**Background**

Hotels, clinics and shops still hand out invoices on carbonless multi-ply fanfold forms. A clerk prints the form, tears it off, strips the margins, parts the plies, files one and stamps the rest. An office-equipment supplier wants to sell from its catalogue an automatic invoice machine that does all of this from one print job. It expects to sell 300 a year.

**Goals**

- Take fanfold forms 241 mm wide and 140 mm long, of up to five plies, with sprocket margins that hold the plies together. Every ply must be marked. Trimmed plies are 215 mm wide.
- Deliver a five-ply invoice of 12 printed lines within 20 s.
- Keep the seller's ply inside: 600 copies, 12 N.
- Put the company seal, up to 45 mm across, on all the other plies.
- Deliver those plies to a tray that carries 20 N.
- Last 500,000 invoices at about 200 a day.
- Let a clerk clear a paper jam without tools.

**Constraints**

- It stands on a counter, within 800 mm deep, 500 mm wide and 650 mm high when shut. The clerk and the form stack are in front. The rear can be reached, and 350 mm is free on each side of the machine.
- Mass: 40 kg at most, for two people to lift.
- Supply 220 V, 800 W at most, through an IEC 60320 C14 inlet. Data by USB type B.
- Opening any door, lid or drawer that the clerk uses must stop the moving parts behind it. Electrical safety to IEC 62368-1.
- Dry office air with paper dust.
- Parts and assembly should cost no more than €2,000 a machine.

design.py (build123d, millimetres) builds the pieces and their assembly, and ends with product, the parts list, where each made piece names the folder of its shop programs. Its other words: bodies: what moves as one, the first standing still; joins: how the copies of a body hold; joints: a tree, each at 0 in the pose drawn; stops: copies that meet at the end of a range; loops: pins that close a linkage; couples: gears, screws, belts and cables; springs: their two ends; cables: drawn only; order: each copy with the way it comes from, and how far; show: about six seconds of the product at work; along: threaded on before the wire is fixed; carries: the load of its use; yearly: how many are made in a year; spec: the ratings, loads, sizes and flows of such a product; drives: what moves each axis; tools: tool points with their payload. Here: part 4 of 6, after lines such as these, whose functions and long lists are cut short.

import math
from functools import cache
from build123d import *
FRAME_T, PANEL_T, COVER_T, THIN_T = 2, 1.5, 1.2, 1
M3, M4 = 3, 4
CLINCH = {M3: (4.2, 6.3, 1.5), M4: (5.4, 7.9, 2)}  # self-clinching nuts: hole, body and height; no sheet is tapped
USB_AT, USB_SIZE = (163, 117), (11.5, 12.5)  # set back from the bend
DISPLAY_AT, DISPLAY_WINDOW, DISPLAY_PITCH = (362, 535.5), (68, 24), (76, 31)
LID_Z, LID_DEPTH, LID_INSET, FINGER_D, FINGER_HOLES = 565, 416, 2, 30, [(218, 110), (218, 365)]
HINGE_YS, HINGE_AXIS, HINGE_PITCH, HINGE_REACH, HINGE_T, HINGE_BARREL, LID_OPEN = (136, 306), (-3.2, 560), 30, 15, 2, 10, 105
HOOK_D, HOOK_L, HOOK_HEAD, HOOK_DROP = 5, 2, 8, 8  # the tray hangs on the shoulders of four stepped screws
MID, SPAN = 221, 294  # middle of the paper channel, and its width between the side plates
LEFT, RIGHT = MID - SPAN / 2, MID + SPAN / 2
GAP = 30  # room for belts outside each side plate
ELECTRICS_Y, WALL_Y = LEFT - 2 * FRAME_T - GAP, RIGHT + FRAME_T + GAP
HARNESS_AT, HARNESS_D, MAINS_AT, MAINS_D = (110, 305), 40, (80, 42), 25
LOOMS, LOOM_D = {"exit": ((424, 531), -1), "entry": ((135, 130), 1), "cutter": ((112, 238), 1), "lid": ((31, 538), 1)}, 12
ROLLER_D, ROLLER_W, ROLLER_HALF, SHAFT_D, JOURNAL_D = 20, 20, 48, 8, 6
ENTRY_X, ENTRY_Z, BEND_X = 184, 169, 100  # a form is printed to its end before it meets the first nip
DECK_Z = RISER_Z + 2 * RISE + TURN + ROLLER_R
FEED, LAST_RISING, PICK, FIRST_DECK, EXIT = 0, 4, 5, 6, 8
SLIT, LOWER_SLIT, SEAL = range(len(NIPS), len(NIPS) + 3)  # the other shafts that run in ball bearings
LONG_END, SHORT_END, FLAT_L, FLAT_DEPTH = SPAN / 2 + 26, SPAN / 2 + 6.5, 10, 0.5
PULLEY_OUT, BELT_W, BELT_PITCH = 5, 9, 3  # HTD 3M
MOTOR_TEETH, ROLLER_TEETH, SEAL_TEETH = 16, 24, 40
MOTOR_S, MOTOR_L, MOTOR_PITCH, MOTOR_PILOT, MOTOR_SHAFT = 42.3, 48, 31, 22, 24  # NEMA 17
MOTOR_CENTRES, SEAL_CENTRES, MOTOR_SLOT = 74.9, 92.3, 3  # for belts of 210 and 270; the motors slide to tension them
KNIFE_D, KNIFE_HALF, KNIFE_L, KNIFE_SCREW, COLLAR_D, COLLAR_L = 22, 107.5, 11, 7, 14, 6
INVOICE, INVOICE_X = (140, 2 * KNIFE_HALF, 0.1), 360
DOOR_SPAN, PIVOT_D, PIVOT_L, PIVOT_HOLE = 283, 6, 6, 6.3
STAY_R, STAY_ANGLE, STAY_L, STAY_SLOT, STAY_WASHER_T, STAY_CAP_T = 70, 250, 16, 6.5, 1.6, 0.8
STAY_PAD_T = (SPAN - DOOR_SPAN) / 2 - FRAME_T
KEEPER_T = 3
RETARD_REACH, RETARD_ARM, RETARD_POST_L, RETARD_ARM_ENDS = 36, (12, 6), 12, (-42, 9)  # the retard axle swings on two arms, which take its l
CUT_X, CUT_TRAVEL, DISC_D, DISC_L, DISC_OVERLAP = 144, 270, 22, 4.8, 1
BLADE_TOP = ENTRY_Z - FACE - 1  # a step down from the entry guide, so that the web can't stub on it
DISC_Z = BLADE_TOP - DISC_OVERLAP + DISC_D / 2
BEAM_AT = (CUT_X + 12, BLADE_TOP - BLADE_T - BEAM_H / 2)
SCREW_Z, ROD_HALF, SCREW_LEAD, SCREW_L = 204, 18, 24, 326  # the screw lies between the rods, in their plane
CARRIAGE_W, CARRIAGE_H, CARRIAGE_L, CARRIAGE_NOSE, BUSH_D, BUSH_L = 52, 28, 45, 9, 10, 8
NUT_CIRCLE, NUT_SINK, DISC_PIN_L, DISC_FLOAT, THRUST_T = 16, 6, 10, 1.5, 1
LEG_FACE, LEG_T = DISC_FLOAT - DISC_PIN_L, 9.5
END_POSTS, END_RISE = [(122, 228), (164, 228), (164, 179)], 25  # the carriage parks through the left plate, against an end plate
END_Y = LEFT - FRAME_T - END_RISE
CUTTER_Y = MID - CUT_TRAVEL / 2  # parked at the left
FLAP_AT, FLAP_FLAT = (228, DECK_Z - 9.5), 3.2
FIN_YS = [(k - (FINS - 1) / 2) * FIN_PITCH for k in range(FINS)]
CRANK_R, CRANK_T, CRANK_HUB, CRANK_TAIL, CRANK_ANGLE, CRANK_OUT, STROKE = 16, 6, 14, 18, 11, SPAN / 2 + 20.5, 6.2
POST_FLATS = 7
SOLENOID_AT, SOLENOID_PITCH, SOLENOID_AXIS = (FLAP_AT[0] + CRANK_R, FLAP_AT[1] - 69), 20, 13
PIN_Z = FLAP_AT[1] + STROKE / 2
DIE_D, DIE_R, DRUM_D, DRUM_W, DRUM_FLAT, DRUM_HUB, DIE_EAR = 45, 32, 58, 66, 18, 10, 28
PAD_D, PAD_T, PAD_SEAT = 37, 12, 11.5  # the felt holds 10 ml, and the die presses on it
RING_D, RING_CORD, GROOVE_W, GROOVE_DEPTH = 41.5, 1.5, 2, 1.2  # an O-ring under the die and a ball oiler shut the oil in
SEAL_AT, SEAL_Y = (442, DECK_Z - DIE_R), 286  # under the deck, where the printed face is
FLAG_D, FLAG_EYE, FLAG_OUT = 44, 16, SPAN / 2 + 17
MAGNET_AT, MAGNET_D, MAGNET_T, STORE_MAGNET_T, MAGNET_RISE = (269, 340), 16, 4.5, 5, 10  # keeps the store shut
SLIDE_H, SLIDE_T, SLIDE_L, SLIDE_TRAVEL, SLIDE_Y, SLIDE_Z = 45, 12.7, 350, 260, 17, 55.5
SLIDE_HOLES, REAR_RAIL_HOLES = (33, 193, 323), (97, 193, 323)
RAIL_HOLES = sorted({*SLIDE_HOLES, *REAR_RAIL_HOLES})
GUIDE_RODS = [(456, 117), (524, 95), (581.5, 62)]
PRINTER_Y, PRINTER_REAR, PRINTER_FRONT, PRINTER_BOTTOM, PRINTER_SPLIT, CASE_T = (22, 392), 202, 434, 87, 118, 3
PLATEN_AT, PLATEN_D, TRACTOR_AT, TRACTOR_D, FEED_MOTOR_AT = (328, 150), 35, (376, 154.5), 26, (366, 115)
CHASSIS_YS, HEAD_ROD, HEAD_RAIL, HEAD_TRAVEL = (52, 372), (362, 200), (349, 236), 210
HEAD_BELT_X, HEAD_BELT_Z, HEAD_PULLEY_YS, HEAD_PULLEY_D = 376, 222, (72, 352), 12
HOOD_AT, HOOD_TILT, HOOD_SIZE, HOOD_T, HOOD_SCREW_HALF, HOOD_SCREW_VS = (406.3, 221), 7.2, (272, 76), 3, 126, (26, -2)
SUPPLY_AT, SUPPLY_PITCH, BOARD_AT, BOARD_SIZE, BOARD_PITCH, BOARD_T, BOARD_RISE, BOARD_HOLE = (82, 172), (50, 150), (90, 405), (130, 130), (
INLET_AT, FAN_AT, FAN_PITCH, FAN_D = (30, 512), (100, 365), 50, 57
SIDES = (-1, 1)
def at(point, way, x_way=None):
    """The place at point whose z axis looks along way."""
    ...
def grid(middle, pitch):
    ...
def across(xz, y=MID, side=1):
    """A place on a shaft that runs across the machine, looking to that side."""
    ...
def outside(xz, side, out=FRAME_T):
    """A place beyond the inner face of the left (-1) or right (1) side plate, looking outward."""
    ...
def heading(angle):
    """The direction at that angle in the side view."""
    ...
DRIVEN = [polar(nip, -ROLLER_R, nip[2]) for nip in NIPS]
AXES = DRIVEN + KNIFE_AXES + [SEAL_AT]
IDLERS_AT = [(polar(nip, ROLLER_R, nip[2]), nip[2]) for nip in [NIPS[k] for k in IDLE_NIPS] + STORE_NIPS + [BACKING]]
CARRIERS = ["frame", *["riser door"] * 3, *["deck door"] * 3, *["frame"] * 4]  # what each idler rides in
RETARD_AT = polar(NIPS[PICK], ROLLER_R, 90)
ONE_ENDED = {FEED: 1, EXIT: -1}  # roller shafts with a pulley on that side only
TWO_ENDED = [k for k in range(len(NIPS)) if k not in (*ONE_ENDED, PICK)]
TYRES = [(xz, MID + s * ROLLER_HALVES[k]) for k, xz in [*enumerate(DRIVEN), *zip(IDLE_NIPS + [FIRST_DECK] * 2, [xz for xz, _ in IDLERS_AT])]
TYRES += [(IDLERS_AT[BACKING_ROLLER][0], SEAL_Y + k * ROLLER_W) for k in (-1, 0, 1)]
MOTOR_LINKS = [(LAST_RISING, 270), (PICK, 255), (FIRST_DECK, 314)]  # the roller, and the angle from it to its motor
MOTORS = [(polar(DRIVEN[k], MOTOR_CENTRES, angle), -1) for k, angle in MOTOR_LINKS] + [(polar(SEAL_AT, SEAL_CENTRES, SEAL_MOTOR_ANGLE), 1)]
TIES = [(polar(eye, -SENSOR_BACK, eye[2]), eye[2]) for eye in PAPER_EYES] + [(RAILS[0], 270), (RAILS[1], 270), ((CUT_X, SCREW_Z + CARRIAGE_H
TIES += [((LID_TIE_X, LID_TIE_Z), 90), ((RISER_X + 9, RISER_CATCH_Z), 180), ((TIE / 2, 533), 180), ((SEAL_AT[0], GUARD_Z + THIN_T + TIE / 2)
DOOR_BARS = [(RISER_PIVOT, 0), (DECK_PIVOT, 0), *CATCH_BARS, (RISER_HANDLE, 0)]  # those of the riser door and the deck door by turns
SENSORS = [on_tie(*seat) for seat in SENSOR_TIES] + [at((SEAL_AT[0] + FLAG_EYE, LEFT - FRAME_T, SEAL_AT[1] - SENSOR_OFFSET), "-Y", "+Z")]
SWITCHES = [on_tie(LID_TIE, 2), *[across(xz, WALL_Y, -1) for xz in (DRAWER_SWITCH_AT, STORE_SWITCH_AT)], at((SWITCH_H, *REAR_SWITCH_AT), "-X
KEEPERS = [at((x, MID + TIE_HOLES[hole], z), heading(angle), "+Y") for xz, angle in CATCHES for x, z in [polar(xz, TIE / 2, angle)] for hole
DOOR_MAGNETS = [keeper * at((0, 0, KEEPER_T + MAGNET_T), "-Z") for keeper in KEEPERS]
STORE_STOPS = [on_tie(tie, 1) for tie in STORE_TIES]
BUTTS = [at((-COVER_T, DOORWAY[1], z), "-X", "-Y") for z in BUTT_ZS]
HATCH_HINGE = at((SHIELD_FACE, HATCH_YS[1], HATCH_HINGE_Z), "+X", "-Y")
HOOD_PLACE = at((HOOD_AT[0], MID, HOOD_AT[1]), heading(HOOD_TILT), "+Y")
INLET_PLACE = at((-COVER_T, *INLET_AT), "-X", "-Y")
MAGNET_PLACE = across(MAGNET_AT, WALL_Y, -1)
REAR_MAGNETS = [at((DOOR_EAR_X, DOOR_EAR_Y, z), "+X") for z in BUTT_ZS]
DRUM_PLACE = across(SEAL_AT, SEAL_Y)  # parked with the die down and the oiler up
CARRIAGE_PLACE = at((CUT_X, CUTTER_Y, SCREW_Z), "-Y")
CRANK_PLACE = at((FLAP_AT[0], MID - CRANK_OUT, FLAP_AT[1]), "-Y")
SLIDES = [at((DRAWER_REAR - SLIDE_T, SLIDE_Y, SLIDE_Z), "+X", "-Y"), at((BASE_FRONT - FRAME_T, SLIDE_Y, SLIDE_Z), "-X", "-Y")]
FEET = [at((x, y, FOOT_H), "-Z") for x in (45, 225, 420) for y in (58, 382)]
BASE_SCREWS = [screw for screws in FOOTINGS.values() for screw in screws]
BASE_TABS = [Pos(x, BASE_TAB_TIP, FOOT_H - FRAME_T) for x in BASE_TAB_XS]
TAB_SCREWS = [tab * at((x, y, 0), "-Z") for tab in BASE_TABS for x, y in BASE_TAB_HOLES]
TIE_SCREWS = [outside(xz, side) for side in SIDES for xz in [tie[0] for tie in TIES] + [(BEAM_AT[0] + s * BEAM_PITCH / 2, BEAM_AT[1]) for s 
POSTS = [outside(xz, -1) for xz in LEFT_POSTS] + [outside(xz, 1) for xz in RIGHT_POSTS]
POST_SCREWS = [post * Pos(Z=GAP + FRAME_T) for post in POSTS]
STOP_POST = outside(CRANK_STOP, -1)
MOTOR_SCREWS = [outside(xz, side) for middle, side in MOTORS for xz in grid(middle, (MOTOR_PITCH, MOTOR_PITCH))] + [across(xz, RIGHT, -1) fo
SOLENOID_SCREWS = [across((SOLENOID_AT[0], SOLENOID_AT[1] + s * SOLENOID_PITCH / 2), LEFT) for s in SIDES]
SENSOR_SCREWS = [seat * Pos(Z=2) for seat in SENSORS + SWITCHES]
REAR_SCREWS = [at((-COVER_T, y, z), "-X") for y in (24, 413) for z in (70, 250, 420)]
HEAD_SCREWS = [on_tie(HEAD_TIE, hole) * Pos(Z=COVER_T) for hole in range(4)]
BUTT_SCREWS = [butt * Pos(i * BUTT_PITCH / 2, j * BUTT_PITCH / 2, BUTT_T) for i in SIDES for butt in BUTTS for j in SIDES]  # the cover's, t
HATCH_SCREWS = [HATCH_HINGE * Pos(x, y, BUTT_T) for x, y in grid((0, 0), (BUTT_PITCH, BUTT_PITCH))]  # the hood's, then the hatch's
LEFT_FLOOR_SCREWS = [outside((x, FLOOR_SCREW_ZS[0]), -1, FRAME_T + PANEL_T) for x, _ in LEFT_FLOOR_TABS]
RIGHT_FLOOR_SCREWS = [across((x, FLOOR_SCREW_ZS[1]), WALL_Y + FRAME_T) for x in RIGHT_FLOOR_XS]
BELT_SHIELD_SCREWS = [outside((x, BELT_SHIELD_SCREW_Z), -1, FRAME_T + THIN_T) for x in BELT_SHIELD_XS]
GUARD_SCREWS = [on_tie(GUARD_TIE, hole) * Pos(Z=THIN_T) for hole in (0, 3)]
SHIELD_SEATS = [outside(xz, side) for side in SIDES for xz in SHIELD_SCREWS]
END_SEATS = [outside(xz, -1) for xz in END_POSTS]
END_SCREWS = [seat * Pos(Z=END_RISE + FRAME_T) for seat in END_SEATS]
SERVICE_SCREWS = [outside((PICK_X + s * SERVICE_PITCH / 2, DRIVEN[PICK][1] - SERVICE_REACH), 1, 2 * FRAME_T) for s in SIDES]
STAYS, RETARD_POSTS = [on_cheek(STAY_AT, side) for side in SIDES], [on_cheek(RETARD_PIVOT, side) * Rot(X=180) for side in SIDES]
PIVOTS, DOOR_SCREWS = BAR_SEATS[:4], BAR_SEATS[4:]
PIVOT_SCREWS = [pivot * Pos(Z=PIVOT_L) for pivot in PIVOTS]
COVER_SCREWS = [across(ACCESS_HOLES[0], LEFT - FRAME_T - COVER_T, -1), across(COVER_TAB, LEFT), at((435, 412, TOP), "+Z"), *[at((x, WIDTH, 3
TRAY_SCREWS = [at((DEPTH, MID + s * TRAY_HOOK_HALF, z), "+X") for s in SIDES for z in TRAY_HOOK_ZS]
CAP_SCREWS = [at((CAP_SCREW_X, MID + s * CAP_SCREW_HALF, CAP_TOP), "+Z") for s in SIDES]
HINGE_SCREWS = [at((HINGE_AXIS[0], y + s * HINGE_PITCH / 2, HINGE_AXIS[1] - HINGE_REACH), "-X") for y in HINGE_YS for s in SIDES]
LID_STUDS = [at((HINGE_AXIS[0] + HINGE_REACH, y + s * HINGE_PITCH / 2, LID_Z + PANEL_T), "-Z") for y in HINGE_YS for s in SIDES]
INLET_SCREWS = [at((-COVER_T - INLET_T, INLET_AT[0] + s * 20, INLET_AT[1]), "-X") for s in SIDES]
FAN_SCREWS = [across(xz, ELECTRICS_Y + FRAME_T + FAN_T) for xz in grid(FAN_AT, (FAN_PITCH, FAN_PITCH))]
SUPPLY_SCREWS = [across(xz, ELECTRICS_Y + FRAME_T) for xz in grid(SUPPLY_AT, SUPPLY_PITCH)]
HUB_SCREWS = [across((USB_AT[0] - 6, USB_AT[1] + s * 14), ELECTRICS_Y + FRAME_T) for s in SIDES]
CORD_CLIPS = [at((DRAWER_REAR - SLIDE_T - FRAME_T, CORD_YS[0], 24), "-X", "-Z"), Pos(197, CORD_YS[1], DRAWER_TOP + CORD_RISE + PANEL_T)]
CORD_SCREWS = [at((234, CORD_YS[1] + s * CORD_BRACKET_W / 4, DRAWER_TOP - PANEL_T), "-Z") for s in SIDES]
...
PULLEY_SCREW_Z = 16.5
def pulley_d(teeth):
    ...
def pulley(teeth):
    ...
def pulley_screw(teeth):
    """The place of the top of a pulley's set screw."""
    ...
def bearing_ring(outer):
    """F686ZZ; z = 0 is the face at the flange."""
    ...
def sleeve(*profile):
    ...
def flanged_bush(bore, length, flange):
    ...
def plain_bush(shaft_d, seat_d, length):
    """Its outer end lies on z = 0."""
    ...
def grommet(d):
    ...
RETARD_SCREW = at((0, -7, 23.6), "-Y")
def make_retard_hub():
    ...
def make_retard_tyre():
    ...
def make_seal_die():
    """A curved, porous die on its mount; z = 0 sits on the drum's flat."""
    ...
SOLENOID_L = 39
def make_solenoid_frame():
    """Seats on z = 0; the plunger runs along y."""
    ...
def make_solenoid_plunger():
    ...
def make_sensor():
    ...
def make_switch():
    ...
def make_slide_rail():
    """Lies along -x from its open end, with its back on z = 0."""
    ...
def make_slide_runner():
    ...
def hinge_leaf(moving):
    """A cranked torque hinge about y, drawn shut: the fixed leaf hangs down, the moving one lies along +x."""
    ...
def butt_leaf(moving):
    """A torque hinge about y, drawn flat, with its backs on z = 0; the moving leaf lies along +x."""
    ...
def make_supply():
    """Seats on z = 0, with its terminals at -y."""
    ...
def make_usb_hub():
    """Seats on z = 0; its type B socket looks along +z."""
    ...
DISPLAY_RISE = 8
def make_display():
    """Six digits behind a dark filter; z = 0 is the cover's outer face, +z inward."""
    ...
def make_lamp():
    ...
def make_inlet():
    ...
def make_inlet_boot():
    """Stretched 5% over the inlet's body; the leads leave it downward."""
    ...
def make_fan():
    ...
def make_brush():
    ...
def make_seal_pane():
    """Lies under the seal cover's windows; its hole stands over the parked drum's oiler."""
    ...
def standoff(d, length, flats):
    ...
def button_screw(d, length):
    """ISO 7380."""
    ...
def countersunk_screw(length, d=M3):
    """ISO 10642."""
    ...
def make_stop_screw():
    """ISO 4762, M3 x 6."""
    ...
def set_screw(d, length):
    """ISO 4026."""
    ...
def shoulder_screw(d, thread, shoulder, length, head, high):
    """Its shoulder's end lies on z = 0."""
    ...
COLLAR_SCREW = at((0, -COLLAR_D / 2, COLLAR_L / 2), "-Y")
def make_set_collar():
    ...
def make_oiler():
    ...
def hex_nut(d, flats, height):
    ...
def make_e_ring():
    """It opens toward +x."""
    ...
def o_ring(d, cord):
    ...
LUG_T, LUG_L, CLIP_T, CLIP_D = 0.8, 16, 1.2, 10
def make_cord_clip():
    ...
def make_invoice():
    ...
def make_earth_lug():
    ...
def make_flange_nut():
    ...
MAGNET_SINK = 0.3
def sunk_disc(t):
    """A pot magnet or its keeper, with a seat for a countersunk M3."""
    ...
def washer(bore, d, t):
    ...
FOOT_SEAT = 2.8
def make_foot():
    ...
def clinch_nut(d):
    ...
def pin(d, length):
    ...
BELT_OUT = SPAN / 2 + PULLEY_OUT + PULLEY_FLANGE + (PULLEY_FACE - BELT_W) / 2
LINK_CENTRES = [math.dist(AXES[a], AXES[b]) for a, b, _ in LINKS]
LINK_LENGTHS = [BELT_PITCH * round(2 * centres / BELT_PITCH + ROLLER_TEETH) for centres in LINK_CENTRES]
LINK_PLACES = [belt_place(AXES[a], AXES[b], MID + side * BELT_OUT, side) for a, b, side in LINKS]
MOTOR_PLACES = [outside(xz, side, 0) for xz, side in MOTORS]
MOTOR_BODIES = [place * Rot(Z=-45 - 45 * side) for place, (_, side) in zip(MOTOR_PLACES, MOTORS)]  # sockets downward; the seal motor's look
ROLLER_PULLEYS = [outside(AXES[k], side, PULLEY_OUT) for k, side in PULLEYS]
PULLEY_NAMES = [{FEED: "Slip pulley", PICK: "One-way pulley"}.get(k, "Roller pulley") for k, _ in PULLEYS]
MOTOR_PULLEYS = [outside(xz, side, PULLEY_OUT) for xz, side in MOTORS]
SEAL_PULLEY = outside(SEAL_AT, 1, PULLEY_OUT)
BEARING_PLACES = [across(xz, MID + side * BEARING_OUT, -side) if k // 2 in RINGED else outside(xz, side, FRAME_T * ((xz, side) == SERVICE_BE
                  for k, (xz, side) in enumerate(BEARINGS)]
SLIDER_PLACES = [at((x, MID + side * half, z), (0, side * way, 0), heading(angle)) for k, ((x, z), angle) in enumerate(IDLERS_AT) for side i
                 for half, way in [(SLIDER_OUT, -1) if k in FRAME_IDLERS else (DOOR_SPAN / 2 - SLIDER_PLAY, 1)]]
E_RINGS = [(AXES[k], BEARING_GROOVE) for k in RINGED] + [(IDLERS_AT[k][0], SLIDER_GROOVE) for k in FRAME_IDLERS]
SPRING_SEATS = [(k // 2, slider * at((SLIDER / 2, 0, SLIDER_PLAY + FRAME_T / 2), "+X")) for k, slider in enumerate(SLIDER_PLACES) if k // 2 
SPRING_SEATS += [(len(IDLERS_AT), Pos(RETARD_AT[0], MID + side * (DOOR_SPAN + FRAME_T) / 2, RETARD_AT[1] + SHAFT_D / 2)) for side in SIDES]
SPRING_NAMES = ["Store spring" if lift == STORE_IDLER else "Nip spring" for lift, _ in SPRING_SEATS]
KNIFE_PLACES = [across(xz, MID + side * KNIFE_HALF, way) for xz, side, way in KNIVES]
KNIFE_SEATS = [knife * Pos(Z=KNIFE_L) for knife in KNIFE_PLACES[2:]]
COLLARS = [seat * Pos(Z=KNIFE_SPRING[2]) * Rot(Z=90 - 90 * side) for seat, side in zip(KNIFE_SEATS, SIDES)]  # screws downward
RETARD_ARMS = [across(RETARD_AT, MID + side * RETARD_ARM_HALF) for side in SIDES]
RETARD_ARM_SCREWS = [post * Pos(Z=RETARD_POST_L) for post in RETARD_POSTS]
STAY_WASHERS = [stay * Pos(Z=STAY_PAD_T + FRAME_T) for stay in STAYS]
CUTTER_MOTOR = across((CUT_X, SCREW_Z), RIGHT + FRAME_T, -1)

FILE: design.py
CUTTER_RODS = [(CUT_X + s * ROD_HALF, SCREW_Z) for s in SIDES]
BUFFER_CORD = 2.5
BUSH_PLACES = [CARRIAGE_PLACE * at((x, y, z), way) for z, way in ((-CARRIAGE_NOSE, "-Z"), (CARRIAGE_TAIL, "+Z")) for x, y in CARRIAGE_RODS]
NUT_PLACE = CARRIAGE_PLACE * Pos(Z=CARRIAGE_TAIL - NUT_SINK)
DISC_PLACE = at((CUT_X, CUTTER_Y, DISC_Z), "-X")
WAVE_FITTED = -LEG_FACE - DISC_L - THRUST_T
CATCH_SCREWS = [disc * Pos(Z=t - MAGNET_SINK) for discs, t in ((KEEPERS, KEEPER_T), (DOOR_MAGNETS, MAGNET_T)) for disc in discs]
CLIP_SCREWS = [clip * Pos(Z=2 * CLIP_T) for clip in CORD_CLIPS]
BLADE_PLACE = Pos(CUT_X, MID, BLADE_TOP)
SOLENOID_PLACE = outside(SOLENOID_AT, -1)
RETURN_SEAT = SOLENOID_PLACE * at((0, SOLENOID_L / 2, SOLENOID_AXIS), "+Y")
FLAG_PLACE = across(SEAL_AT, MID - FLAG_OUT, -1)
FEED_MOTOR = across(FEED_MOTOR_AT, CHASSIS_YS[0] + CHASSIS_T, -1)
HEAD_MOTOR = at((HEAD_BELT_X, HEAD_PULLEY_YS[1], MOTOR_SHELF[1]), "-Z")
HEAD_IDLER = at((HEAD_BELT_X, HEAD_PULLEY_YS[0], HEAD_BELT_Z), "+Z", "+Y")
HINGES = [Pos(HINGE_AXIS[0], y, HINGE_AXIS[1]) for y in HINGE_YS]

if __name__ == "__main__":
    m3x6, m4x6, m4x8, m3x4, m4x4 = button_screw(M3, 6), button_screw(M4, 6), button_screw(M4, 8), set_screw(M3, 4), set_screw(M4, 4)
    nut, stepper, entry_guide = hex_nut(M3, 5.5, 2.4), stepper_body(5), make_entry_guide()
    m3x3, m3x10, m4x10, sunk_screw = set_screw(M3, 3), button_screw(M3, 10), button_screw(M4, 10), countersunk_screw(8)
    roller_d, roller_wheel, door_sides = pulley_d(ROLLER_TEETH), pulley(ROLLER_TEETH), [Pos(), Pos(0, DOOR_SPAN + FRAME_T, 0)]

    def each(places, piece):
        return [place * piece for place in places]

    def named(name, names, places):
        return [place for own, place in zip(names, places) if own == name]

    def link_belts(length):
        return each(named(length, LINK_LENGTHS, LINK_PLACES), belt(roller_d, roller_d, LINK_CENTRES[LINK_LENGTHS.index(length)], BELT_W))

    assembly = Compound(children=[
        Pos() * make_base(),  # Base-1
        *each(BASE_TABS, make_base_tab()),  # Base tab
        Pos() * make_left_plate(),  # Left plate-1
        Pos() * make_right_plate(),  # Right plate-1
        Pos() * make_bearing_plate(),  # Bearing plate-1
        Pos() * make_electrics_plate(),  # Electrics plate-1
        Pos() * make_right_wall(),  # Right wall-1
        Pos() * make_left_belt_floor(),  # Left belt floor-1
        Pos() * make_right_belt_floor(),  # Right belt floor-1
        Pos() * make_belt_shield(),  # Belt shield-1
        Pos() * make_left_cover(),  # Left cover-1
        Pos() * make_right_cover(),  # Right cover-1
        Pos() * make_rear_cover(),  # Rear cover-1
        Pos() * make_rear_door(),  # Rear door-1
        Pos() * make_lid(),  # Lid-1
        Pos() * make_seal_cover(),  # Seal cover-1
        Pos() * make_seal_pane(),  # Seal pane-1
        Pos() * make_tray(),  # Tray-1
        Pos() * make_store_box(),  # Store box-1
        Pos() * make_store_left_end(),  # Store left end-1
        Pos() * make_store_right_end(),  # Store right end-1
        Pos() * make_waste_bin(),  # Waste bin-1
        Pos() * make_drawer(),  # Drawer-1
        Pos() * make_drawer_front(),  # Drawer front-1
        *each(FRONT_STUDS, pin(M3, 6)),  # Front stud
        *each([stud * Pos(Z=2 * PANEL_T) for stud in FRONT_STUDS], nut),  # Front nut
        Pos() * make_cord_bracket(),  # Cord bracket-1
        Pos() * make_slide_bracket(),  # Slide bracket-1
        Pos() * make_guide_bracket(),  # Guide bracket-1
        Pos() * make_left_arm(),  # Left arm-1
        Pos() * make_right_arm(),  # Right arm-1
        *each([across(xz) for xz in GUIDE_RODS], make_guide_rod()),  # Guide rod
        HOOD_PLACE * make_printer_hood(),  # Printer hood-1
        *each([Pos(), Pos(0, 2 * MID, 2 * ENTRY_Z) * Rot(X=180)], entry_guide),  # Entry guide
        Pos() * make_inner_guide(),  # Inner guide-1
        Pos() * make_slitter_guide(),  # Slitter guide-1
        Pos() * make_outer_guide(),  # Outer guide-1
        Pos() * make_margin_deflector(),  # Margin deflector-1
        Pos() * make_lower_deck_guide(),  # Lower deck guide-1
        Pos() * make_upper_deck_guide(),  # Upper deck guide-1
        Pos() * make_exit_guide(),  # Exit guide-1
        Pos() * make_store_chute(),  # Store chute-1
        Pos() * make_store_apron(),  # Store apron-1
        Pos() * make_bay_wall(),  # Bay wall-1
        Pos() * make_cutter_hood(),  # Cutter hood-1
        Pos() * make_cutter_hatch(),  # Cutter hatch-1
        Pos() * make_seal_guard(),  # Seal guard-1
        *each(door_sides, make_riser_cheek()),  # Riser cheek
        *each(door_sides, make_deck_cheek()),  # Deck cheek
        *each([at((x, MID, z), "+Y", heading(angle)) for (x, z), angle in DOOR_BARS], make_door_bar()),  # Door bar
        *each(PIVOTS, washer(4.2, PIVOT_D, PIVOT_L)),  # Pivot sleeve
        *each(behind(STAYS, FRAME_T), clinch_nut(M4)),  # Stay nut
        *each(STAYS, washer(4.2, PIVOT_D, STAY_L)),  # Stay sleeve
        *each(STAYS, washer(6.4, 12, STAY_PAD_T)),  # Stay pad
        *each(STAY_WASHERS, washer(6.4, 12, STAY_WASHER_T)),  # Stay washer
        *each([seat * Pos(Z=STAY_WASHER_T) for seat in STAY_WASHERS], make_stay_spring()),  # Stay spring
        *each([stay * Pos(Z=STAY_L) for stay in STAYS], washer(4.3, 9, STAY_CAP_T)),  # Stay cap
        *each([stay * Pos(Z=STAY_L + STAY_CAP_T) for stay in STAYS], button_screw(M4, 25)),  # Stay screw, thread lock
        *each(KEEPERS, sunk_disc(KEEPER_T)),  # Keeper
        *each(DOOR_MAGNETS, sunk_disc(MAGNET_T)),  # Door magnet
        *each([at((x, MID, z), "+Y", heading(angle)) for (x, z), angle in TIES], make_tie_bar()),  # Tie bar
        *each([across(DRIVEN[k]) for k in TWO_ENDED], make_drive_shaft()),  # Drive shaft
        *each([across(DRIVEN[k], MID, side) for k, side in ONE_ENDED.items()], make_end_shaft()),  # End shaft
        across(AXES[SLIT]) * make_upper_knife_shaft(),  # Upper knife shaft-1
        across(AXES[LOWER_SLIT]) * make_lower_knife_shaft(),  # Lower knife shaft-1
        across(DRIVEN[PICK], MID + FRAME_T / 2, -1) * make_separator_shaft(),  # Separator shaft-1
        *each([across(xz) for (xz, _), carrier in zip(IDLERS_AT, CARRIERS) if carrier == "frame"], make_idler_shaft()),  # Idler shaft
        *each([across(xz) for (xz, _), carrier in zip(IDLERS_AT, CARRIERS) if carrier != "frame"], make_door_shaft()),  # Door shaft
        *each([across(xz, MID + side * half, side) for xz, half in E_RINGS for side in SIDES], make_e_ring()),  # E-ring
        *each([across(xz, y) for xz, y in TYRES], make_tyre()),  # Tyre
        *each(SLIDER_PLACES, make_slider()),  # Slider
        *each(named("Nip spring", SPRING_NAMES, [seat for _, seat in SPRING_SEATS]), make_nip_spring()),  # Nip spring
        *each(named("Store spring", SPRING_NAMES, [seat for _, seat in SPRING_SEATS]), make_store_spring()),  # Store spring
        *each(KNIFE_PLACES, make_slitter_knife()),  # Slitter knife
        *each([knife * at((KNIFE_HUB / 2 - FLAT_DEPTH, 0, KNIFE_SCREW), "+X") for knife in KNIFE_PLACES[:2]], m3x4),  # Knife set screw, thread lock
        *each(KNIFE_SEATS, make_knife_spring()),  # Knife spring
        *each(COLLARS, make_set_collar()),  # Set collar
        *each([collar * COLLAR_SCREW for collar in COLLARS], m3x3),  # Collar set screw, thread lock
        across(RETARD_AT) * make_retard_axle(),  # Retard axle-1
        across(RETARD_AT) * make_retard_hub(),  # Retard hub-1
        across(RETARD_AT) * make_retard_tyre(),  # Retard tyre-1
        across(RETARD_AT) * RETARD_SCREW * m3x3,  # Retard set screw, thread lock-1
        *each(RETARD_ARMS, make_retard_arm()),  # Retard arm
        *each([arm * RETARD_ARM_SCREW * Pos(Z=-FLAT_DEPTH) for arm in RETARD_ARMS], set_screw(M3, 5)),  # Retard arm set screw, thread lock
        *each(RETARD_POSTS, washer(M3, CLINCH[M3][0], RETARD_POST_L)),  # Retard post
        *each(RETARD_ARM_SCREWS, m3x6),  # Retard arm screw, thread lock
        *each(BEARING_PLACES, bearing_ring(True)),  # Bearing outer ring
        *each(BEARING_PLACES, bearing_ring(False)),  # Bearing inner ring
        *each(MOTOR_BODIES, stepper),  # Stepper motor
        *each(MOTOR_PLACES, make_stepper_shaft()),  # Stepper shaft
        *each(MOTOR_PULLEYS, pulley(MOTOR_TEETH)),  # Motor pulley
        *each(named("Roller pulley", PULLEY_NAMES, ROLLER_PULLEYS), roller_wheel),  # Roller pulley
        *each(named("Slip pulley", PULLEY_NAMES, ROLLER_PULLEYS), roller_wheel),  # Slip pulley
        *each(named("One-way pulley", PULLEY_NAMES, ROLLER_PULLEYS), roller_wheel),  # One-way pulley
        SEAL_PULLEY * pulley(SEAL_TEETH),  # Seal pulley-1
        *each([place * pulley_screw(MOTOR_TEETH) for place in MOTOR_PULLEYS], m3x3),  # Motor set screw, thread lock
        *each([place * pulley_screw(ROLLER_TEETH) for place in ROLLER_PULLEYS + [SEAL_PULLEY]], m4x4),  # Pulley set screw, thread lock
        *link_belts(129),  # Belt 129
        *link_belts(195),  # Belt 195
        *link_belts(240),  # Belt 240
        *link_belts(270),  # Belt 270
        *link_belts(282),  # Belt 282
        *each([belt_place(xz, DRIVEN[k], MID - BELT_OUT, -1) for (xz, _), (k, _) in zip(MOTORS, MOTOR_LINKS)], belt(pulley_d(MOTOR_TEETH), roller_d, MOTOR_CENTRES, BELT_W)),  # Motor belt
        belt_place(MOTORS[-1][0], SEAL_AT, MID + BELT_OUT, 1) * belt(pulley_d(MOTOR_TEETH), pulley_d(SEAL_TEETH), SEAL_CENTRES, BELT_W),  # Seal belt-1
        across(BEAM_AT, MID, -1) * make_blade_beam(),  # Blade beam-1
        BLADE_PLACE * make_fixed_blade(),  # Fixed blade-1
        *each([BLADE_PLACE * seat for seat in BLADE_SEATS], sunk_screw),  # Blade screw, thread lock
        *each([across(xz, RIGHT - ROD_L / 2) for xz in CUTTER_RODS], make_cutter_rod()),  # Cutter rod
        *each([across(xz, y) for y in (END_Y + BUFFER_CORD / 2, RIGHT - BUFFER_CORD / 2) for xz in CUTTER_RODS], o_ring(7 + BUFFER_CORD, BUFFER_CORD)),  # Buffer
        Pos() * make_end_plate(),  # End plate-1
        *each(END_SEATS, standoff(M4, END_RISE, POST_FLATS)),  # End post
        CARRIAGE_PLACE * make_cutter_carriage(),  # Cutter carriage-1
        *each(BUSH_PLACES, plain_bush(SHAFT_D, BUSH_D, BUSH_L)),  # Carriage bush
        DISC_PLACE * make_cutter_disc(),  # Cutter disc-1
        DISC_PLACE * Pos(Z=DISC_BUSH_L) * plain_bush(DISC_PIN_D, DISC_BORE, DISC_BUSH_L),  # Disc bush-1
        CARRIAGE_PLACE * DISC_SEAT * shoulder_screw(M4, 8, DISC_PIN_D, DISC_PIN_L, 9, 4),  # Disc pin-1
        CARRIAGE_PLACE * DISC_SEAT * washer(5.2, 8, WAVE_FITTED),  # Wave spring-1
        CARRIAGE_PLACE * DISC_SEAT * Pos(Z=WAVE_FITTED) * washer(5.2, 10, THRUST_T),  # Thrust washer-1
        CUTTER_MOTOR * stepper_body(SHAFT_D),  # Cutter motor-1
        CUTTER_MOTOR * make_lead_screw(),  # Lead screw-1
        NUT_PLACE * make_lead_nut(),  # Lead nut-1
        *each([NUT_PLACE * Pos(x, y, 3.5) for x, y in NUT_HOLES], m3x10),  # Nut screw, locking patch
        across((CUT_X, SCREW_Z), END_Y, -1) * flanged_bush(SHAFT_D, 5.5, 15),  # Lead screw bush-1
        at((FLAP_AT[0], MID, FLAP_AT[1]), "-Y", "+Z") * make_diverter_shaft(),  # Diverter shaft-1
        *each([across(FLAP_AT, MID + y, -1) for y in FIN_YS], make_diverter_fin()),  # Diverter fin
        *each([outside(FLAP_AT, side, 0) for side in SIDES], flanged_bush(JOURNAL_D, 4, 12)),  # Diverter bush
        CRANK_PLACE * make_diverter_crank(),  # Diverter crank-1
        CRANK_PLACE * CRANK_SCREW * Pos(Z=-FLAT_DEPTH) * m3x4,  # Crank set screw, thread lock-1
        SOLENOID_PLACE * make_solenoid_frame(),  # Solenoid frame-1
        SOLENOID_PLACE * make_solenoid_plunger(),  # Solenoid plunger-1
        RETURN_SEAT * make_return_spring(),  # Return spring-1
        across((SOLENOID_AT[0], PIN_Z), MID - CRANK_OUT - CRANK_T) * pin(3, 16),  # Crank pin-1
        across(SEAL_AT) * make_seal_shaft(),  # Seal shaft-1
        DRUM_PLACE * make_seal_drum(),  # Seal drum-1
        DRUM_PLACE * at((0, DRUM_FLAT - PAD_SEAT, 0), "+Y") * make_oil_felt(),  # Oil felt-1
        DRUM_PLACE * at((0, DRUM_FLAT - GROOVE_DEPTH + RING_CORD / 2, 0), "+Y") * o_ring(RING_D, RING_CORD),  # Die ring-1
        DRUM_PLACE * OILER_PLACE * make_oiler(),  # Oiler-1
        DRUM_PLACE * at((0, DRUM_FLAT, 0), "+Y") * make_seal_die(),  # Seal die-1
        *each([DRUM_PLACE * seat * Pos(Z=2) for seat in DIE_SEATS], m3x6),  # Die screw, locking patch
        DRUM_PLACE * DRUM_SET_SCREW * Pos(Z=-FLAT_DEPTH) * set_screw(M4, 5),  # Drum set screw, thread lock-1
        FLAG_PLACE * make_home_flag(),  # Home flag-1
        FLAG_PLACE * FLAG_SCREW * Pos(Z=-FLAT_DEPTH) * m3x4,  # Flag set screw, thread lock-1
        at((LIP_X, MID, BRUSH_Z), "+X") * make_brush(),  # Static brush-1
        *each(BRUSH_SCREWS, m3x6),  # Brush screw
        *each([screw * at((0, 0, -2 - THIN_T), "-Z") for screw in BRUSH_SCREWS], nut),  # Brush nut
        Pos() * make_printer_lower_case(),  # Printer lower case-1
        Pos() * make_printer_upper_case(),  # Printer upper case-1
        Pos() * make_printer_front_cover(),  # Printer front cover-1
        Pos() * make_printer_paper_ramp(),  # Printer paper ramp-1
        Pos() * make_printer_mouth_liner(),  # Printer mouth liner-1
        Pos() * make_printer_controls(),  # Printer controls-1
        Pos() * make_printer_chassis(),  # Printer chassis-1
        Pos() * make_printer_board(),  # Printer board-1
        Pos() * make_printer_supply(),  # Printer supply-1
        Pos() * make_printer_ribbon(),  # Printer ribbon-1
        Pos() * make_printer_platen(),  # Printer platen-1
        across(PLATEN_AT, PRINTER_Y[0] - 0.5, -1) * make_printer_knob(),  # Printer knob-1
        Pos() * make_printer_tractor_shaft(),  # Printer tractor shaft-1
        *each([Pos(TRACTOR_AT[0], y, TRACTOR_AT[1]) for y in SPROCKET_YS], make_printer_tractor()),  # Printer tractor
        Pos() * make_printer_carriage(),  # Printer carriage-1
        Pos() * make_printer_head(),  # Printer head-1
        *each([FEED_MOTOR, HEAD_MOTOR], make_printer_motor()),  # Printer motor
        FEED_MOTOR * make_printer_feed_rotor(),  # Printer feed rotor-1
        HEAD_MOTOR * make_printer_carriage_rotor(),  # Printer carriage rotor-1
        HEAD_IDLER * make_printer_idler_pulley(),  # Printer idler pulley-1
        HEAD_IDLER * belt(HEAD_PULLEY_D, HEAD_PULLEY_D, HEAD_PULLEY_YS[1] - HEAD_PULLEY_YS[0], 6),  # Printer carriage belt-1
        belt_place(FEED_MOTOR_AT, PLATEN_AT, FEED_BELT_YS[0], 1) * belt(FEED_WHEELS["motor"], FEED_WHEELS["platen"], math.dist(FEED_MOTOR_AT, PLATEN_AT), 6),  # Printer platen belt-1
        belt_place(PLATEN_AT, TRACTOR_AT, FEED_BELT_YS[1], 1) * belt(FEED_WHEELS["take-off"], FEED_WHEELS["tractor"], math.dist(PLATEN_AT, TRACTOR_AT), 6),  # Printer tractor belt-1
        Pos() * printer_plug(0),  # Mains plug-1
        Pos() * printer_plug(1),  # USB plug-1
        *each(SLIDES, make_slide_rail()),  # Slide rail
        *each(SLIDES, make_slide_runner()),  # Slide runner
        *each(HINGES, hinge_leaf(False)),  # Hinge leaf
        *each(HINGES, hinge_leaf(True)),  # Hinge flap
        *each(BUTTS + [HATCH_HINGE], butt_leaf(False)),  # Door hinge leaf
        *each(BUTTS + [HATCH_HINGE], butt_leaf(True)),  # Door hinge flap
        *each(LID_STUDS, pin(M3, 8)),  # Lid stud
        *each([stud * Pos(Z=PANEL_T + HINGE_T) for stud in LID_STUDS], nut),  # Lid nut
        *each([Pos(LID_DEPTH - 20, y, LID_Z) for y in (35, 405)], sleeve((0, -1), (5, -1), (5, 0), (0, 0))),  # Lid pad
        *each(CAP_SCREWS, m4x8),  # Seal cover screw
        *each(FEET, make_foot()),  # Foot
        *each(POSTS + [STOP_POST], standoff(M4, GAP, POST_FLATS)),  # Post
        across(SUPPLY_AT, ELECTRICS_Y, -1) * make_supply(),  # Power supply-1
        across(USB_AT, ELECTRICS_Y, -1) * make_usb_hub(),  # USB hub-1
        across(BOARD_AT, ELECTRICS_Y - BOARD_RISE, -1) * make_controller_board(),  # Controller board-1
        *each(BOARD_POSTS, standoff(M3, BOARD_RISE, 5.5)),  # Board post
        *each([seat * Pos(Z=-t) for _, seat, t in EARTHS.values()], pin(M4, 8)),  # Earth stud
        *each([seat for _, seat, _ in EARTHS.values()], make_earth_lug()),  # Earth lug

        *each([seat * Pos(Z=LUG_T) for _, seat, _ in EARTHS.values()], make_flange_nut()),  # Earth nut
        MAGNET_PLACE * washer(3.2, 6, MAGNET_RISE),  # Magnet spacer-1
        MAGNET_PLACE * Pos(Z=MAGNET_RISE) * sunk_disc(STORE_MAGNET_T),  # Store magnet-1
        MAGNET_PLACE * Pos(Z=MAGNET_RISE + STORE_MAGNET_T - MAGNET_SINK) * countersunk_screw(20),  # Magnet screw-1
        *each(REAR_MAGNETS, sunk_disc(STORE_MAGNET_T)),  # Rear door magnet
        *each([magnet * Pos(Z=STORE_MAGNET_T - MAGNET_SINK) for magnet in REAR_MAGNETS], sunk_screw),  # Rear magnet screw, thread lock
        INLET_PLACE * make_inlet(),  # Mains inlet-1
        INLET_PLACE * make_inlet_boot(),  # Inlet boot-1
        across(FAN_AT, ELECTRICS_Y + FRAME_T) * make_fan(),  # Fan-1
        across(DISPLAY_AT, 0) * make_display(),  # Display-1
        *each(DISPLAY_POSTS, washer(M3, CLINCH[M3][0], DISPLAY_RISE)),  # Display post
        LAMPS[0] * make_lamp(),  # Green lamp-1
        LAMPS[1] * make_lamp(),  # Yellow lamp-1
        LAMPS[2] * make_lamp(),  # Red lamp-1
        *each([lamp * Pos(Z=-COVER_T - 5) for lamp in LAMPS], washer(16, 20, 5)),  # Lamp nut
        *each(SENSORS, make_sensor()),  # Sensor
        *each(SWITCHES, make_switch()),  # Interlock switch
        *each([across(HARNESS_AT, ELECTRICS_Y, -1), outside(HARNESS_AT, -1), outside(HARNESS_AT, 1)], grommet(HARNESS_D)),  # Harness grommet
        across(MAINS_AT, ELECTRICS_Y, -1) * grommet(MAINS_D),  # Mains grommet-1
        *each([outside(xz, side) for xz, side in LOOMS.values()], grommet(LOOM_D)),  # Loom grommet
        *each(CORD_CLIPS, make_cord_clip()),  # Cord clip
        *each(CLIP_SCREWS, m4x8),  # Clip screw
        *each(CORD_SCREWS, m4x6),  # Cord screw, thread lock
        *each(sum(NUTS[M3].values(), []), clinch_nut(M3)),  # Clinch nut M3
        *each(sum(NUTS[M4].values(), []), clinch_nut(M4)),  # Clinch nut M4
        *each(BASE_SCREWS, m4x8),  # Base screw
        *each([foot * Pos(Z=FOOT_SEAT) for foot in FEET], m4x8),  # Foot screw
        *each(TAB_SCREWS, m4x8),  # Tab screw
        *each(TIE_SCREWS, m4x10),  # Tie screw, thread lock
        *each(POST_SCREWS, m4x8),  # Post screw
        *each(END_SCREWS, m4x8),  # End screw, thread lock
        *each(DOOR_SCREWS, m4x10),  # Door screw, thread lock
        *each(PIVOT_SCREWS, button_screw(M4, 16)),  # Pivot screw, thread lock
        *each(CATCH_SCREWS, countersunk_screw(10)),  # Catch screw, thread lock
        *each(SERVICE_SCREWS, m3x6),  # Bearing plate screw
        *each(SHIELD_SEATS, m4x8),  # Cutter hood screw
        *each(GUARD_SCREWS, m3x6),  # Guard screw
        *each(STORE_STOPS, make_stop_screw()),  # Stop screw, thread lock
        *each(HEAD_SCREWS, m3x10),  # Head screw
        *each(BUTT_SCREWS + HATCH_SCREWS, countersunk_screw(10, M4)),  # Door hinge screw
        *each(LEFT_FLOOR_SCREWS + RIGHT_FLOOR_SCREWS, m4x6),  # Floor screw
        *each(BELT_SHIELD_SCREWS, m3x6),  # Shield screw
        *each(MOTOR_SCREWS, m3x6),  # Motor screw, thread lock
        *each(SOLENOID_SCREWS, m3x6),  # Solenoid screw, thread lock
        *each(SENSOR_SCREWS, m3x6),  # Sensor screw
        *each(REAR_SCREWS, m4x8),  # Rear screw
        *each(COVER_SCREWS, m4x6),  # Cover screw
        *each(TRAY_SCREWS, shoulder_screw(M3, 5, HOOK_D, HOOK_L, HOOK_HEAD, 2.5)),  # Tray screw
        *each(HINGE_SCREWS, m3x6),  # Hinge screw
        *each(INLET_SCREWS, sunk_screw),  # Inlet screw
        *each(FAN_SCREWS, button_screw(M4, 30)),  # Fan screw
        *each(SUPPLY_SCREWS, button_screw(M4, 5)),  # Supply screw
        *each(HUB_SCREWS, m3x10),  # Hub screw
        *each([post * Pos(Z=BOARD_RISE + BOARD_T) for post in BOARD_POSTS], m3x6),  # Board screw
        *each([post * Pos(Z=DISPLAY_RISE + BOARD_T) for post in DISPLAY_POSTS], m3x6),  # Display screw
        *each(RAIL_SCREWS, m4x6),  # Rail screw, thread lock
        *each(RUNNER_SCREWS, m4x6),  # Runner screw, thread lock
        *each(PRINTER_SCREWS, m4x10),  # Printer screw
        *each(BRACKET_SCREWS, m4x6),  # Bracket screw, thread lock
        *each(ARM_SCREWS, m3x6),  # Arm screw, thread lock
        *each(ROD_SCREWS, m3x6),  # Rod screw, thread lock
        *each(HOOD_SCREWS, m3x10),  # Hood screw
        Pos(INVOICE_X, MID, DECK_Z) * make_invoice(),  # Invoice-1
    ])


# ---------------------------------------------------------------- product


def some(name, which):
    """Copies of a piece: the first so many, or those with these indices (from 0)."""
    return [f"{name}-{k + 1}" for k in (range(which) if isinstance(which, int) else which)]


def numbered(names):
    """Copies of several pieces, in the order of these names."""
    return [f"{name}-{names[:k].count(name) + 1}" for k, name in enumerate(names)]


def made(folder, material, finish, **more):
    return {"folder": folder, "material": material, "finish": finish, **more}


def made_alike(names, material, finish):
    return {name: made(name.lower().replace(" ", "_"), material, finish) for name in names}


def bought(name, material, finish, grams, threads=None):
    return {"bought": name, "material": material, "finish": finish, "grams": grams, **({"threads": threads} if threads else {})}


def thread(place, d, depth, male=False, pitch=None):
    """A thread that runs from a place down its axis."""
    return {"male": male, "d": d, "pitch": pitch or {M3: 0.5, M4: 0.7}[d], "from": spot(place), "to": spot(place * Pos(Z=-depth))}


def spot(place):
    return [round(v, 3) for v in place.position]


def way(place):
    return [round(v, 6) for v in place.z_axis.direction]


def point(xz, y=MID):
    return [xz[0], y, xz[1]]


STEEL, STAINLESS, SHAFT_STEEL, TOOL_STEEL = "steel DC01", "stainless steel 304", "stainless steel 303", "tool steel O1"
ALUMINIUM, LIGHT_SHEET, ACETAL, RUBBER = "aluminium 6061-T6", "aluminium 5052-H32", "acetal (POM)", "rubber EPDM"
WHITE, DARK, BASE_GREY, LILAC, BLACK = "#ecebe8 paint", "#3a3a3e paint", "#8a8886 paint", "#a3a5b8 paint", "black plastic"
PRINTER = "24-pin flatbed impact invoice printer, 80 columns, 1+4 plies, with tractor, feed and carriage stepper motors and home sensor, USB, 220 V 60 W"
STEPPER = "hybrid stepper motor NEMA 17, 48 long, 1.5 A, 0.55 N m, with socket and D shaft 5"
SCREW_MOTOR = "NEMA 17 stepper motor 42 x 48, 0.55 N m, with lead screw 8 x 24, 326 long with a plain end, and flanged nut"
SOLENOID = "pull solenoid 24 V, 12 W, frame 39 x 28 x 24, stroke 10"
SLIDE, HINGE, RETARD = "ball-bearing slide 45 x 350, three-quarter extension, hold-in catch, 45 kg", "steel torque hinge 44 x 42, 1.5 N m, stops at 105 degrees", "retard roller 20 x 40 with torque limiter, 70 mN m"
BEARING, DOOR_HINGE = "flanged ball bearing F686ZZ, 6 x 13 x 5", "torque hinge 40 x 40, 0.8 N m, opens 180 degrees"
MOTOR_THREADS = [thread(Pos(x, y), M3, 4.5) for x, y in grid((0, 0), (MOTOR_PITCH, MOTOR_PITCH))]
SCREWS = {
    "ISO7380 M3x6": ["Die", "Brush", "Motor", "Solenoid", "Sensor", "Hinge", "Board", "Display", "Rod", "Arm", "Bearing plate", "Guard", "Shield", "Retard arm"],
    "ISO7380 M3x10": ["Nut", "Hood", "Hub", "Head"], "ISO10642 M3x8": ["Blade", "Inlet", "Rear magnet"], "ISO10642 M3x10": ["Catch"], "ISO10642 M3x20": ["Magnet"], "ISO10642 M4x10": ["Door hinge"], "ISO4762 M3x6": ["Stop"],
    "ISO7380 M4x5": ["Supply"],  # a screw that enters the supply by more than 4 can touch live parts
    "ISO7380 M4x6": ["Cover", "Cord", "Rail", "Runner", "Bracket", "Floor"], "ISO7380 M4x8": ["Base", "Tab", "Foot", "Rear", "Post", "Clip", "End", "Cutter hood", "Seal cover"],
    "ISO7380 M4x10": ["Tie", "Printer", "Door"], "ISO7380 M4x16": ["Pivot"], "ISO7380 M4x25": ["Stay"], "ISO7380 M4x30": ["Fan"],
    "ISO4026 M3x3": ["Motor set", "Retard set", "Collar set"], "ISO4026 M3x4": ["Knife set", "Crank set", "Flag set"], "ISO4026 M3x5": ["Retard arm set"],
    "ISO4026 M4x4": ["Pulley set"], "ISO4026 M4x5": ["Drum set"],
}
# Screws on what turns or shakes are locked; beside plastics by a nylon patch
LOCKS = {**dict.fromkeys(("Motor", "Rail", "Runner", "Bracket", "Rod", "Arm", "Solenoid", "Blade", "Tie", "End", "Door", "Pivot", "Catch", "Stop", "Cord", "Stay", "Retard arm", "Rear magnet"), ", thread lock"),
         **dict.fromkeys(("Die", "Nut"), ", locking patch"), **{name: ", thread lock" for size, names in SCREWS.items() if size.startswith("ISO4026") for name in names}}
BRIGHT_SCREWS = ("Brush", "Hood", "Rod", "Arm", "Rail", "Cutter hood")  # those that are seen from outside


def pulley_unit(teeth, grams, more=""):
    bore, hub, screw = PULLEY_SIZES[teeth]
    return bought(f"timing pulley HTD 3M, {teeth} teeth, 9 mm belt, bore {bore}{more}", "aluminium", "aluminium", grams, [thread(at((hub / 2, 0, PULLEY_SCREW_Z), "+X"), screw, (hub - bore) / 2)])


def belt_unit(length):
    return bought(f"timing belt round-tooth 3 mm, 9 wide, endless, {length} long, {length // BELT_PITCH} teeth", "rubber", "black rubber", round(length * 0.022))


def lamp_unit(colour, finish):
    return bought(f"signal lamp 16 mm, LED, 24 V AC/DC, {colour}", "PC", finish, 8, [thread(Pos(), 16, 14, True, 1)])


PRINTER_PIECES = {
    "Printer lower case": bought(PRINTER, "ABS", "#b4b6c8 plastic", 380, [thread(screw * Pos(Z=-PANEL_T), M4, 9.5) for screw in PRINTER_SCREWS]),
    "Printer upper case": bought(PRINTER, "ABS", "#e9e8e4 plastic", 570, [thread(screw * Pos(Z=-HOOD_T), M3, 7.7) for screw in HOOD_SCREWS]),
    "Printer front cover": bought(PRINTER, "PC", "#55565c plastic", 115),
    "Printer paper ramp": bought(PRINTER, "ABS", "#a3a5b8 plastic", 35),
    "Printer mouth liner": bought(PRINTER, "ABS", "#2c2c30 plastic", 90),
    "Printer controls": bought(PRINTER, "ABS", "#a3a5b8 plastic", 10),
    "Printer chassis": bought(PRINTER, "steel", "blackened steel", 1800),
    "Printer board": bought(PRINTER, "FR4", "green plastic", 120),
    "Printer supply": bought(PRINTER, "steel", "zinc steel", 350),
    "Printer ribbon": bought(PRINTER, "ABS", BLACK, 110),
    "Printer platen": bought(PRINTER, "steel", "black rubber", 480),
    "Printer knob": bought(PRINTER, "ABS", "#d9d8d6 plastic", 15),
    "Printer tractor shaft": bought(PRINTER, "steel", "steel", 150),
    "Printer tractor": bought(PRINTER, "POM", BLACK, 20),
    "Printer carriage": bought(PRINTER, "PPS", BLACK, 70),
    "Printer head": bought(PRINTER, "aluminium", "aluminium", 130),
    "Printer motor": bought(PRINTER, "steel", "zinc steel", 165),
    "Printer feed rotor": bought(PRINTER, "steel", "steel", 7),
    "Printer carriage rotor": bought(PRINTER, "steel", "steel", 7),
    "Printer idler pulley": bought(PRINTER, "POM", "white plastic", 1),
    "Printer carriage belt": bought(PRINTER, "rubber", "black rubber", 6),
    "Printer platen belt": bought(PRINTER, "rubber", "black rubber", 2),
    "Printer tractor belt": bought(PRINTER, "rubber", "black rubber", 2),
}
PRINTER_COPIES = [copy for name in PRINTER_PIECES for copy in some(name, 2 if name in ("Printer tractor", "Printer motor") else 1)]

PIECES = {
    "Base": made("base", LIGHT_SHEET, BASE_GREY),
    "Base tab": made("base_tab", STEEL, BASE_GREY),
    "Left plate": made("left_plate", LIGHT_SHEET, DARK),
    "Right plate": made("right_plate", LIGHT_SHEET, DARK),
    "Electrics plate": made("electrics_plate", LIGHT_SHEET, LILAC),
    "Right wall": made("right_wall", LIGHT_SHEET, DARK),
    "Left cover": made("left_cover", STEEL, WHITE),
    "Right cover": made("right_cover", STEEL, WHITE),
    "Rear cover": made("rear_cover", STEEL, WHITE),
    "Rear door": made("rear_door", LIGHT_SHEET, WHITE),
    "Lid": made("lid", LIGHT_SHEET, WHITE),
    "Seal cover": made("seal_cover", STEEL, WHITE),
    "Tray": made("tray", STEEL, WHITE),
    **made_alike(("Store box", "Store left end", "Store right end"), STEEL, LILAC),
    "Left belt floor": made("left_belt_floor", LIGHT_SHEET, WHITE),
    **made_alike(("Right belt floor", "Belt shield", "Margin deflector"), LIGHT_SHEET, "aluminium"),
    "Waste bin": made("waste_bin", LIGHT_SHEET, WHITE),
    "Drawer": made("drawer", STEEL, WHITE),
    "Drawer front": made("drawer_front", STEEL, WHITE),
    "Slide bracket": made("slide_bracket", STEEL, BASE_GREY),
    "Guide bracket": made("guide_bracket", STEEL, WHITE),
    "Left arm": made("left_arm", STEEL, "zinc steel"),
    "Right arm": made("right_arm", STEEL, "zinc steel"),
    "Guide rod": made("guide_rod", SHAFT_STEEL, "stainless steel"),
    "Printer hood": made("printer_hood", "ABS", "#b4b6c8 plastic"),
    **made_alike(("Entry guide", "Inner guide", "Slitter guide", "Outer guide", "Lower deck guide", "Upper deck guide", "Exit guide", "Store chute", "Store apron"), STAINLESS, "stainless steel"),
    **made_alike(("Drive shaft", "End shaft", "Upper knife shaft", "Lower knife shaft", "Separator shaft", "Idler shaft", "Door shaft", "Seal shaft", "Diverter shaft", "Retard axle", "Cutter rod"),
                 SHAFT_STEEL, "stainless steel"),
    **made_alike(("Tie bar", "Door bar", "Blade beam", "Cutter carriage", "Diverter crank", "Seal drum", "Home flag", "Retard arm"), ALUMINIUM, "aluminium"),
    **made_alike(("Slitter knife", "Fixed blade", "Cutter disc"), TOOL_STEEL, "steel"),
    **made_alike(("Riser cheek", "Deck cheek", "Bearing plate", "End plate", "Cord bracket"), STEEL, "zinc steel"),
    **made_alike(("Cutter hood", "Cutter hatch", "Bay wall", "Seal guard"), LIGHT_SHEET, DARK),
    **made_alike(("Nip spring", "Store spring", "Knife spring", "Return spring", "Stay spring"), "spring steel", "steel"),
    "Tyre": made("tyre", RUBBER, "black rubber"),
    "Diverter fin": made("diverter_fin", ACETAL, BLACK),
    "Slider": made("slider", ACETAL, "white plastic"),
    "Oil felt": made("oil_felt", "felt", "#a01818 felt"),
    "Controller board": made("controller_board", "FR4", "green plastic"),
    **PRINTER_PIECES,
    "Stepper motor": bought(STEPPER, "steel", "blackened steel", 360, MOTOR_THREADS),
    "Stepper shaft": bought(STEPPER, "steel", "steel", 8),
    "Cutter motor": bought(SCREW_MOTOR, "steel", "blackened steel", 350, MOTOR_THREADS),
    "Lead screw": bought(SCREW_MOTOR, "stainless steel", "stainless steel", 128),
    "Lead nut": bought(SCREW_MOTOR, "brass", "brass", 12),
    "Solenoid frame": bought(SOLENOID, "steel", "zinc steel", 95, [thread(at((0, s * SOLENOID_PITCH / 2, 0), "-Z"), M3, 4.5) for s in SIDES]),
    "Solenoid plunger": bought(SOLENOID, "steel", "steel", 27),
    "Bearing outer ring": bought(BEARING, "bearing steel", "steel", 2),
    "Bearing inner ring": bought(BEARING, "bearing steel", "steel", 1),
    "Retard hub": bought(RETARD, "steel", "steel", 26, [thread(RETARD_SCREW, M3, 3)]),
    "Retard tyre": bought(RETARD, "rubber", "grey rubber", 10),
    "Motor pulley": pulley_unit(MOTOR_TEETH, 8),
    "Roller pulley": pulley_unit(ROLLER_TEETH, 17),
    "Slip pulley": pulley_unit(ROLLER_TEETH, 22, ", with a slip clutch of 100 mN m"),
    "One-way pulley": pulley_unit(ROLLER_TEETH, 20, ", with a one-way clutch"),
    "Seal pulley": pulley_unit(SEAL_TEETH, 42),
    **{f"Belt {length}": belt_unit(length) for length in sorted(set(LINK_LENGTHS))},
    "Motor belt": belt_unit(210),
    "Seal belt": belt_unit(270),
    "Lead screw bush": bought("flanged steel-backed PTFE bush 8 x 10 x 5.5", "steel", "tin", 1.8),
    "Diverter bush": bought("flanged steel-backed PTFE bush 6 x 8 x 4", "steel", "tin", 1),
    "Carriage bush": bought("steel-backed PTFE bush 8 x 10 x 8", "steel", "tin", 1.7),
    "Disc bush": bought("steel-backed PTFE bush 5 x 7 x 4", "steel", "tin", 0.5),
    "Disc pin": bought("shoulder screw 5 x 10, M4, with locking patch", "steel", "blackened steel", 4.2, [thread(Pos(), M4, 8, True)]),
    "Wave spring": bought("multi-turn wave spring 5.2 x 8, 6 free, 8 N at 2.7", "spring steel", "steel", 0.2),
    "Thrust washer": bought("PTFE washer 5.2 x 10 x 1", "PTFE", "white plastic", 0.1),
    "Set collar": bought("set collar 8 x 14 x 6, M3", "steel", "zinc steel", 4.7, [thread(COLLAR_SCREW, M3, 3)]),
    "Pivot sleeve": bought("spacer sleeve 4.2 x 6 x 6", "brass", "brass", 0.7),
    "Stay sleeve": bought("spacer sleeve 4.2 x 6 x 16", "steel", "zinc steel", 1.8),
    "Stay pad": bought("nylon spacer 6.4 x 12 x 3.5", "PA6", "white plastic", 0.3),
    "Magnet spacer": bought("spacer sleeve 3.2 x 6 x 10", "aluminium", "aluminium", 0.5),
    "Door magnet": bought("countersunk pot magnet 16 x 4.5, 30 N on its keeper", "steel", "zinc steel", 6),
    "Keeper": bought("countersunk steel keeper 16 x 3", "steel", "zinc steel", 4.2),
    "Tray screw": bought("stepped screw M3 x 5, shoulder 5 x 2, head 8, with locking patch", "steel", "zinc steel", 1.4, [thread(Pos(), M3, 5, True)]),
    "Oiler": bought("press-in ball oiler 6", "brass", "brass", 1.1),
    "Mains plug": bought("angled IEC C13 plug on its three-core lead, 3 x 0.75 mm2, 250 V 10 A", "PVC", BLACK, 14),
    "USB plug": bought("angled USB type B plug on its lead", "PVC", "grey plastic", 7),
    "Cord clip": bought("nylon cable clamp 10, for M4", "PA6", BLACK, 1),
    "Invoice": {**bought("invoice ply 215 x 140", "paper", "#f3f1e6 paper", 2), "prop": True},
    "Seal die": bought("pre-inked porous seal die, 45 across, on a curved mount", "ABS", "#c0281e plastic", 18),
    "Static brush": bought("antistatic brush 270, stainless fibre on aluminium", "aluminium", "aluminium", 12),
    "Slide rail": bought(SLIDE, "steel", "zinc steel", 215, [thread(at((-x, 0, 0), "-Z"), M4, 3) for x in RAIL_HOLES]),
    "Slide runner": bought(SLIDE, "steel", "zinc steel", 200, [thread(Pos(-x, 0, SLIDE_T), M4, 3) for x in SLIDE_HOLES]),
    "Hinge leaf": bought(HINGE, "steel", "zinc steel", 28),
    "Hinge flap": bought(HINGE, "steel", "zinc steel", 24),
    "Door hinge leaf": bought(DOOR_HINGE, "POM", BLACK, 10),
    "Door hinge flap": bought(DOOR_HINGE, "POM", BLACK, 7),
    "Seal pane": bought("clear polycarbonate pane 62 x 119 x 1, with a hole of 7 and a self-adhesive edge", "PC", "#dfe8ec plastic", 9),
    "Foot": bought("screw-on rubber foot, 20 across, 10 high, with a moulded-in washer for M4", "rubber", "black rubber", 3),
    "Post": bought("male-female hexagon standoff M4 x 30 + 8", "steel", "zinc steel", 10, [thread(Pos(), M4, 8, True), thread(Pos(Z=GAP), M4, 8)]),
    "End post": bought("male-female hexagon standoff M4 x 25 + 8", "steel", "zinc steel", 8.5, [thread(Pos(), M4, 8, True), thread(Pos(Z=END_RISE), M4, 8)]),
    "Board post": bought("male-female hexagon standoff M3 x 8 + 6", "brass", "brass", 1.7, [thread(Pos(), M3, 6, True), thread(Pos(Z=BOARD_RISE), M3, 6)]),
    "Power supply": bought("enclosed power supply, fanless, 215 x 115 x 30, 220 V in, 24 V 8.8 A 200 W out, covered terminals", "aluminium", "aluminium", 660, [thread(at((x, y, 0), "-Z"), M4, 4) for x, y in grid((0, 0), SUPPLY_PITCH)]),
    "USB hub": bought("two-port USB 2.0 hub module with type B socket, 5 V 0.5 W", "ABS", BLACK, 25, [thread(at((-6, s * 14, 0), "-Z"), M3, 9) for s in SIDES]),
    "Earth lug": bought("ring terminal M4, 1.5 mm2", "copper", "tin", 1),
    "Earth nut": bought("serrated flange nut M4, class 8", "steel", "zinc steel", 1.2, [thread(Pos(Z=4.6), M4, 4.6)]),
    **{name: bought("countersunk pot magnet 16 x 5, 18 N on sheet of 1", "steel", "zinc steel", 6) for name in ("Store magnet", "Rear door magnet")},
    "Mains inlet": bought("IEC C14 inlet with two-pole switch and fuse T4A, 250 V 10 A, screwed", "PA6", BLACK, 28),
    "Inlet boot": bought("insulating boot for a switched C14 inlet", "rubber", "black rubber", 10),
    "Fan": bought("axial fan 60 x 60 x 25, 24 V 2 W", "PBT", BLACK, 64),
    "Display": bought("six-digit LED display module, two-wire, 5 V 0.4 W", "FR4", "#1c2a30 plastic", 22),
    "Green lamp": lamp_unit("green", "#19b53a plastic"),
    "Yellow lamp": lamp_unit("yellow", "#d8bc2a plastic"),
    "Red lamp": lamp_unit("red", "#dd1c1c plastic"),
    "Lamp nut": bought("ring nut M16 x 1", "PA6", BLACK, 0.7, [thread(Pos(Z=5), 16, 5, False, 1)]),
    "Sensor": bought("reflective photo sensor with plug, 5 V 20 mA", "PC", BLACK, 2),
    "Interlock switch": bought("two-pole plunger door switch, 30 V DC 10 A", "PA6", BLACK, 5),
    "Harness grommet": bought("rubber grommet for a hole of 40, sheet 2", "rubber", "black rubber", 5),
    "Mains grommet": bought("rubber grommet for a hole of 25, sheet 2", "rubber", "black rubber", 3),
    "Loom grommet": bought("rubber grommet for a hole of 12, sheet 2", "rubber", "black rubber", 1),
    **{name: {"bought": size} for name, size in {"Buffer": "ORING 7x2.5", "Die ring": "ORING 40x1.5", "Crank pin": "ISO2338 3x16", "Brush nut": "ISO4032 M3", "Lid nut": "ISO4032 M3", "Front nut": "ISO4032 M3",
                                                 "Earth stud": "STUD M4x8", "Lid pad": "FOOT 10x1", "Clinch nut M3": "CLINCH M3", "Clinch nut M4": "CLINCH M4", "E-ring": "DIN6799 5",
                                                 "Stay nut": "CLINCH M4", "Stay washer": "NYLON M6", "Stay cap": "ISO7089 M4", "Retard post": "STANDOFF M3x12"}.items()},
    "Lid stud": {"bought": "STUD M3x8", "finish": WHITE},
    "Front stud": {"bought": "STUD M3x6", "finish": WHITE},
    "Display post": {"bought": "STANDOFF M3x8", "finish": WHITE},
    **{f"{name} screw" + LOCKS.get(name, ""): {"bought": size, **({"finish": "zinc steel"} if name in BRIGHT_SCREWS else {})} for size, names in SCREWS.items() for name in names},
}
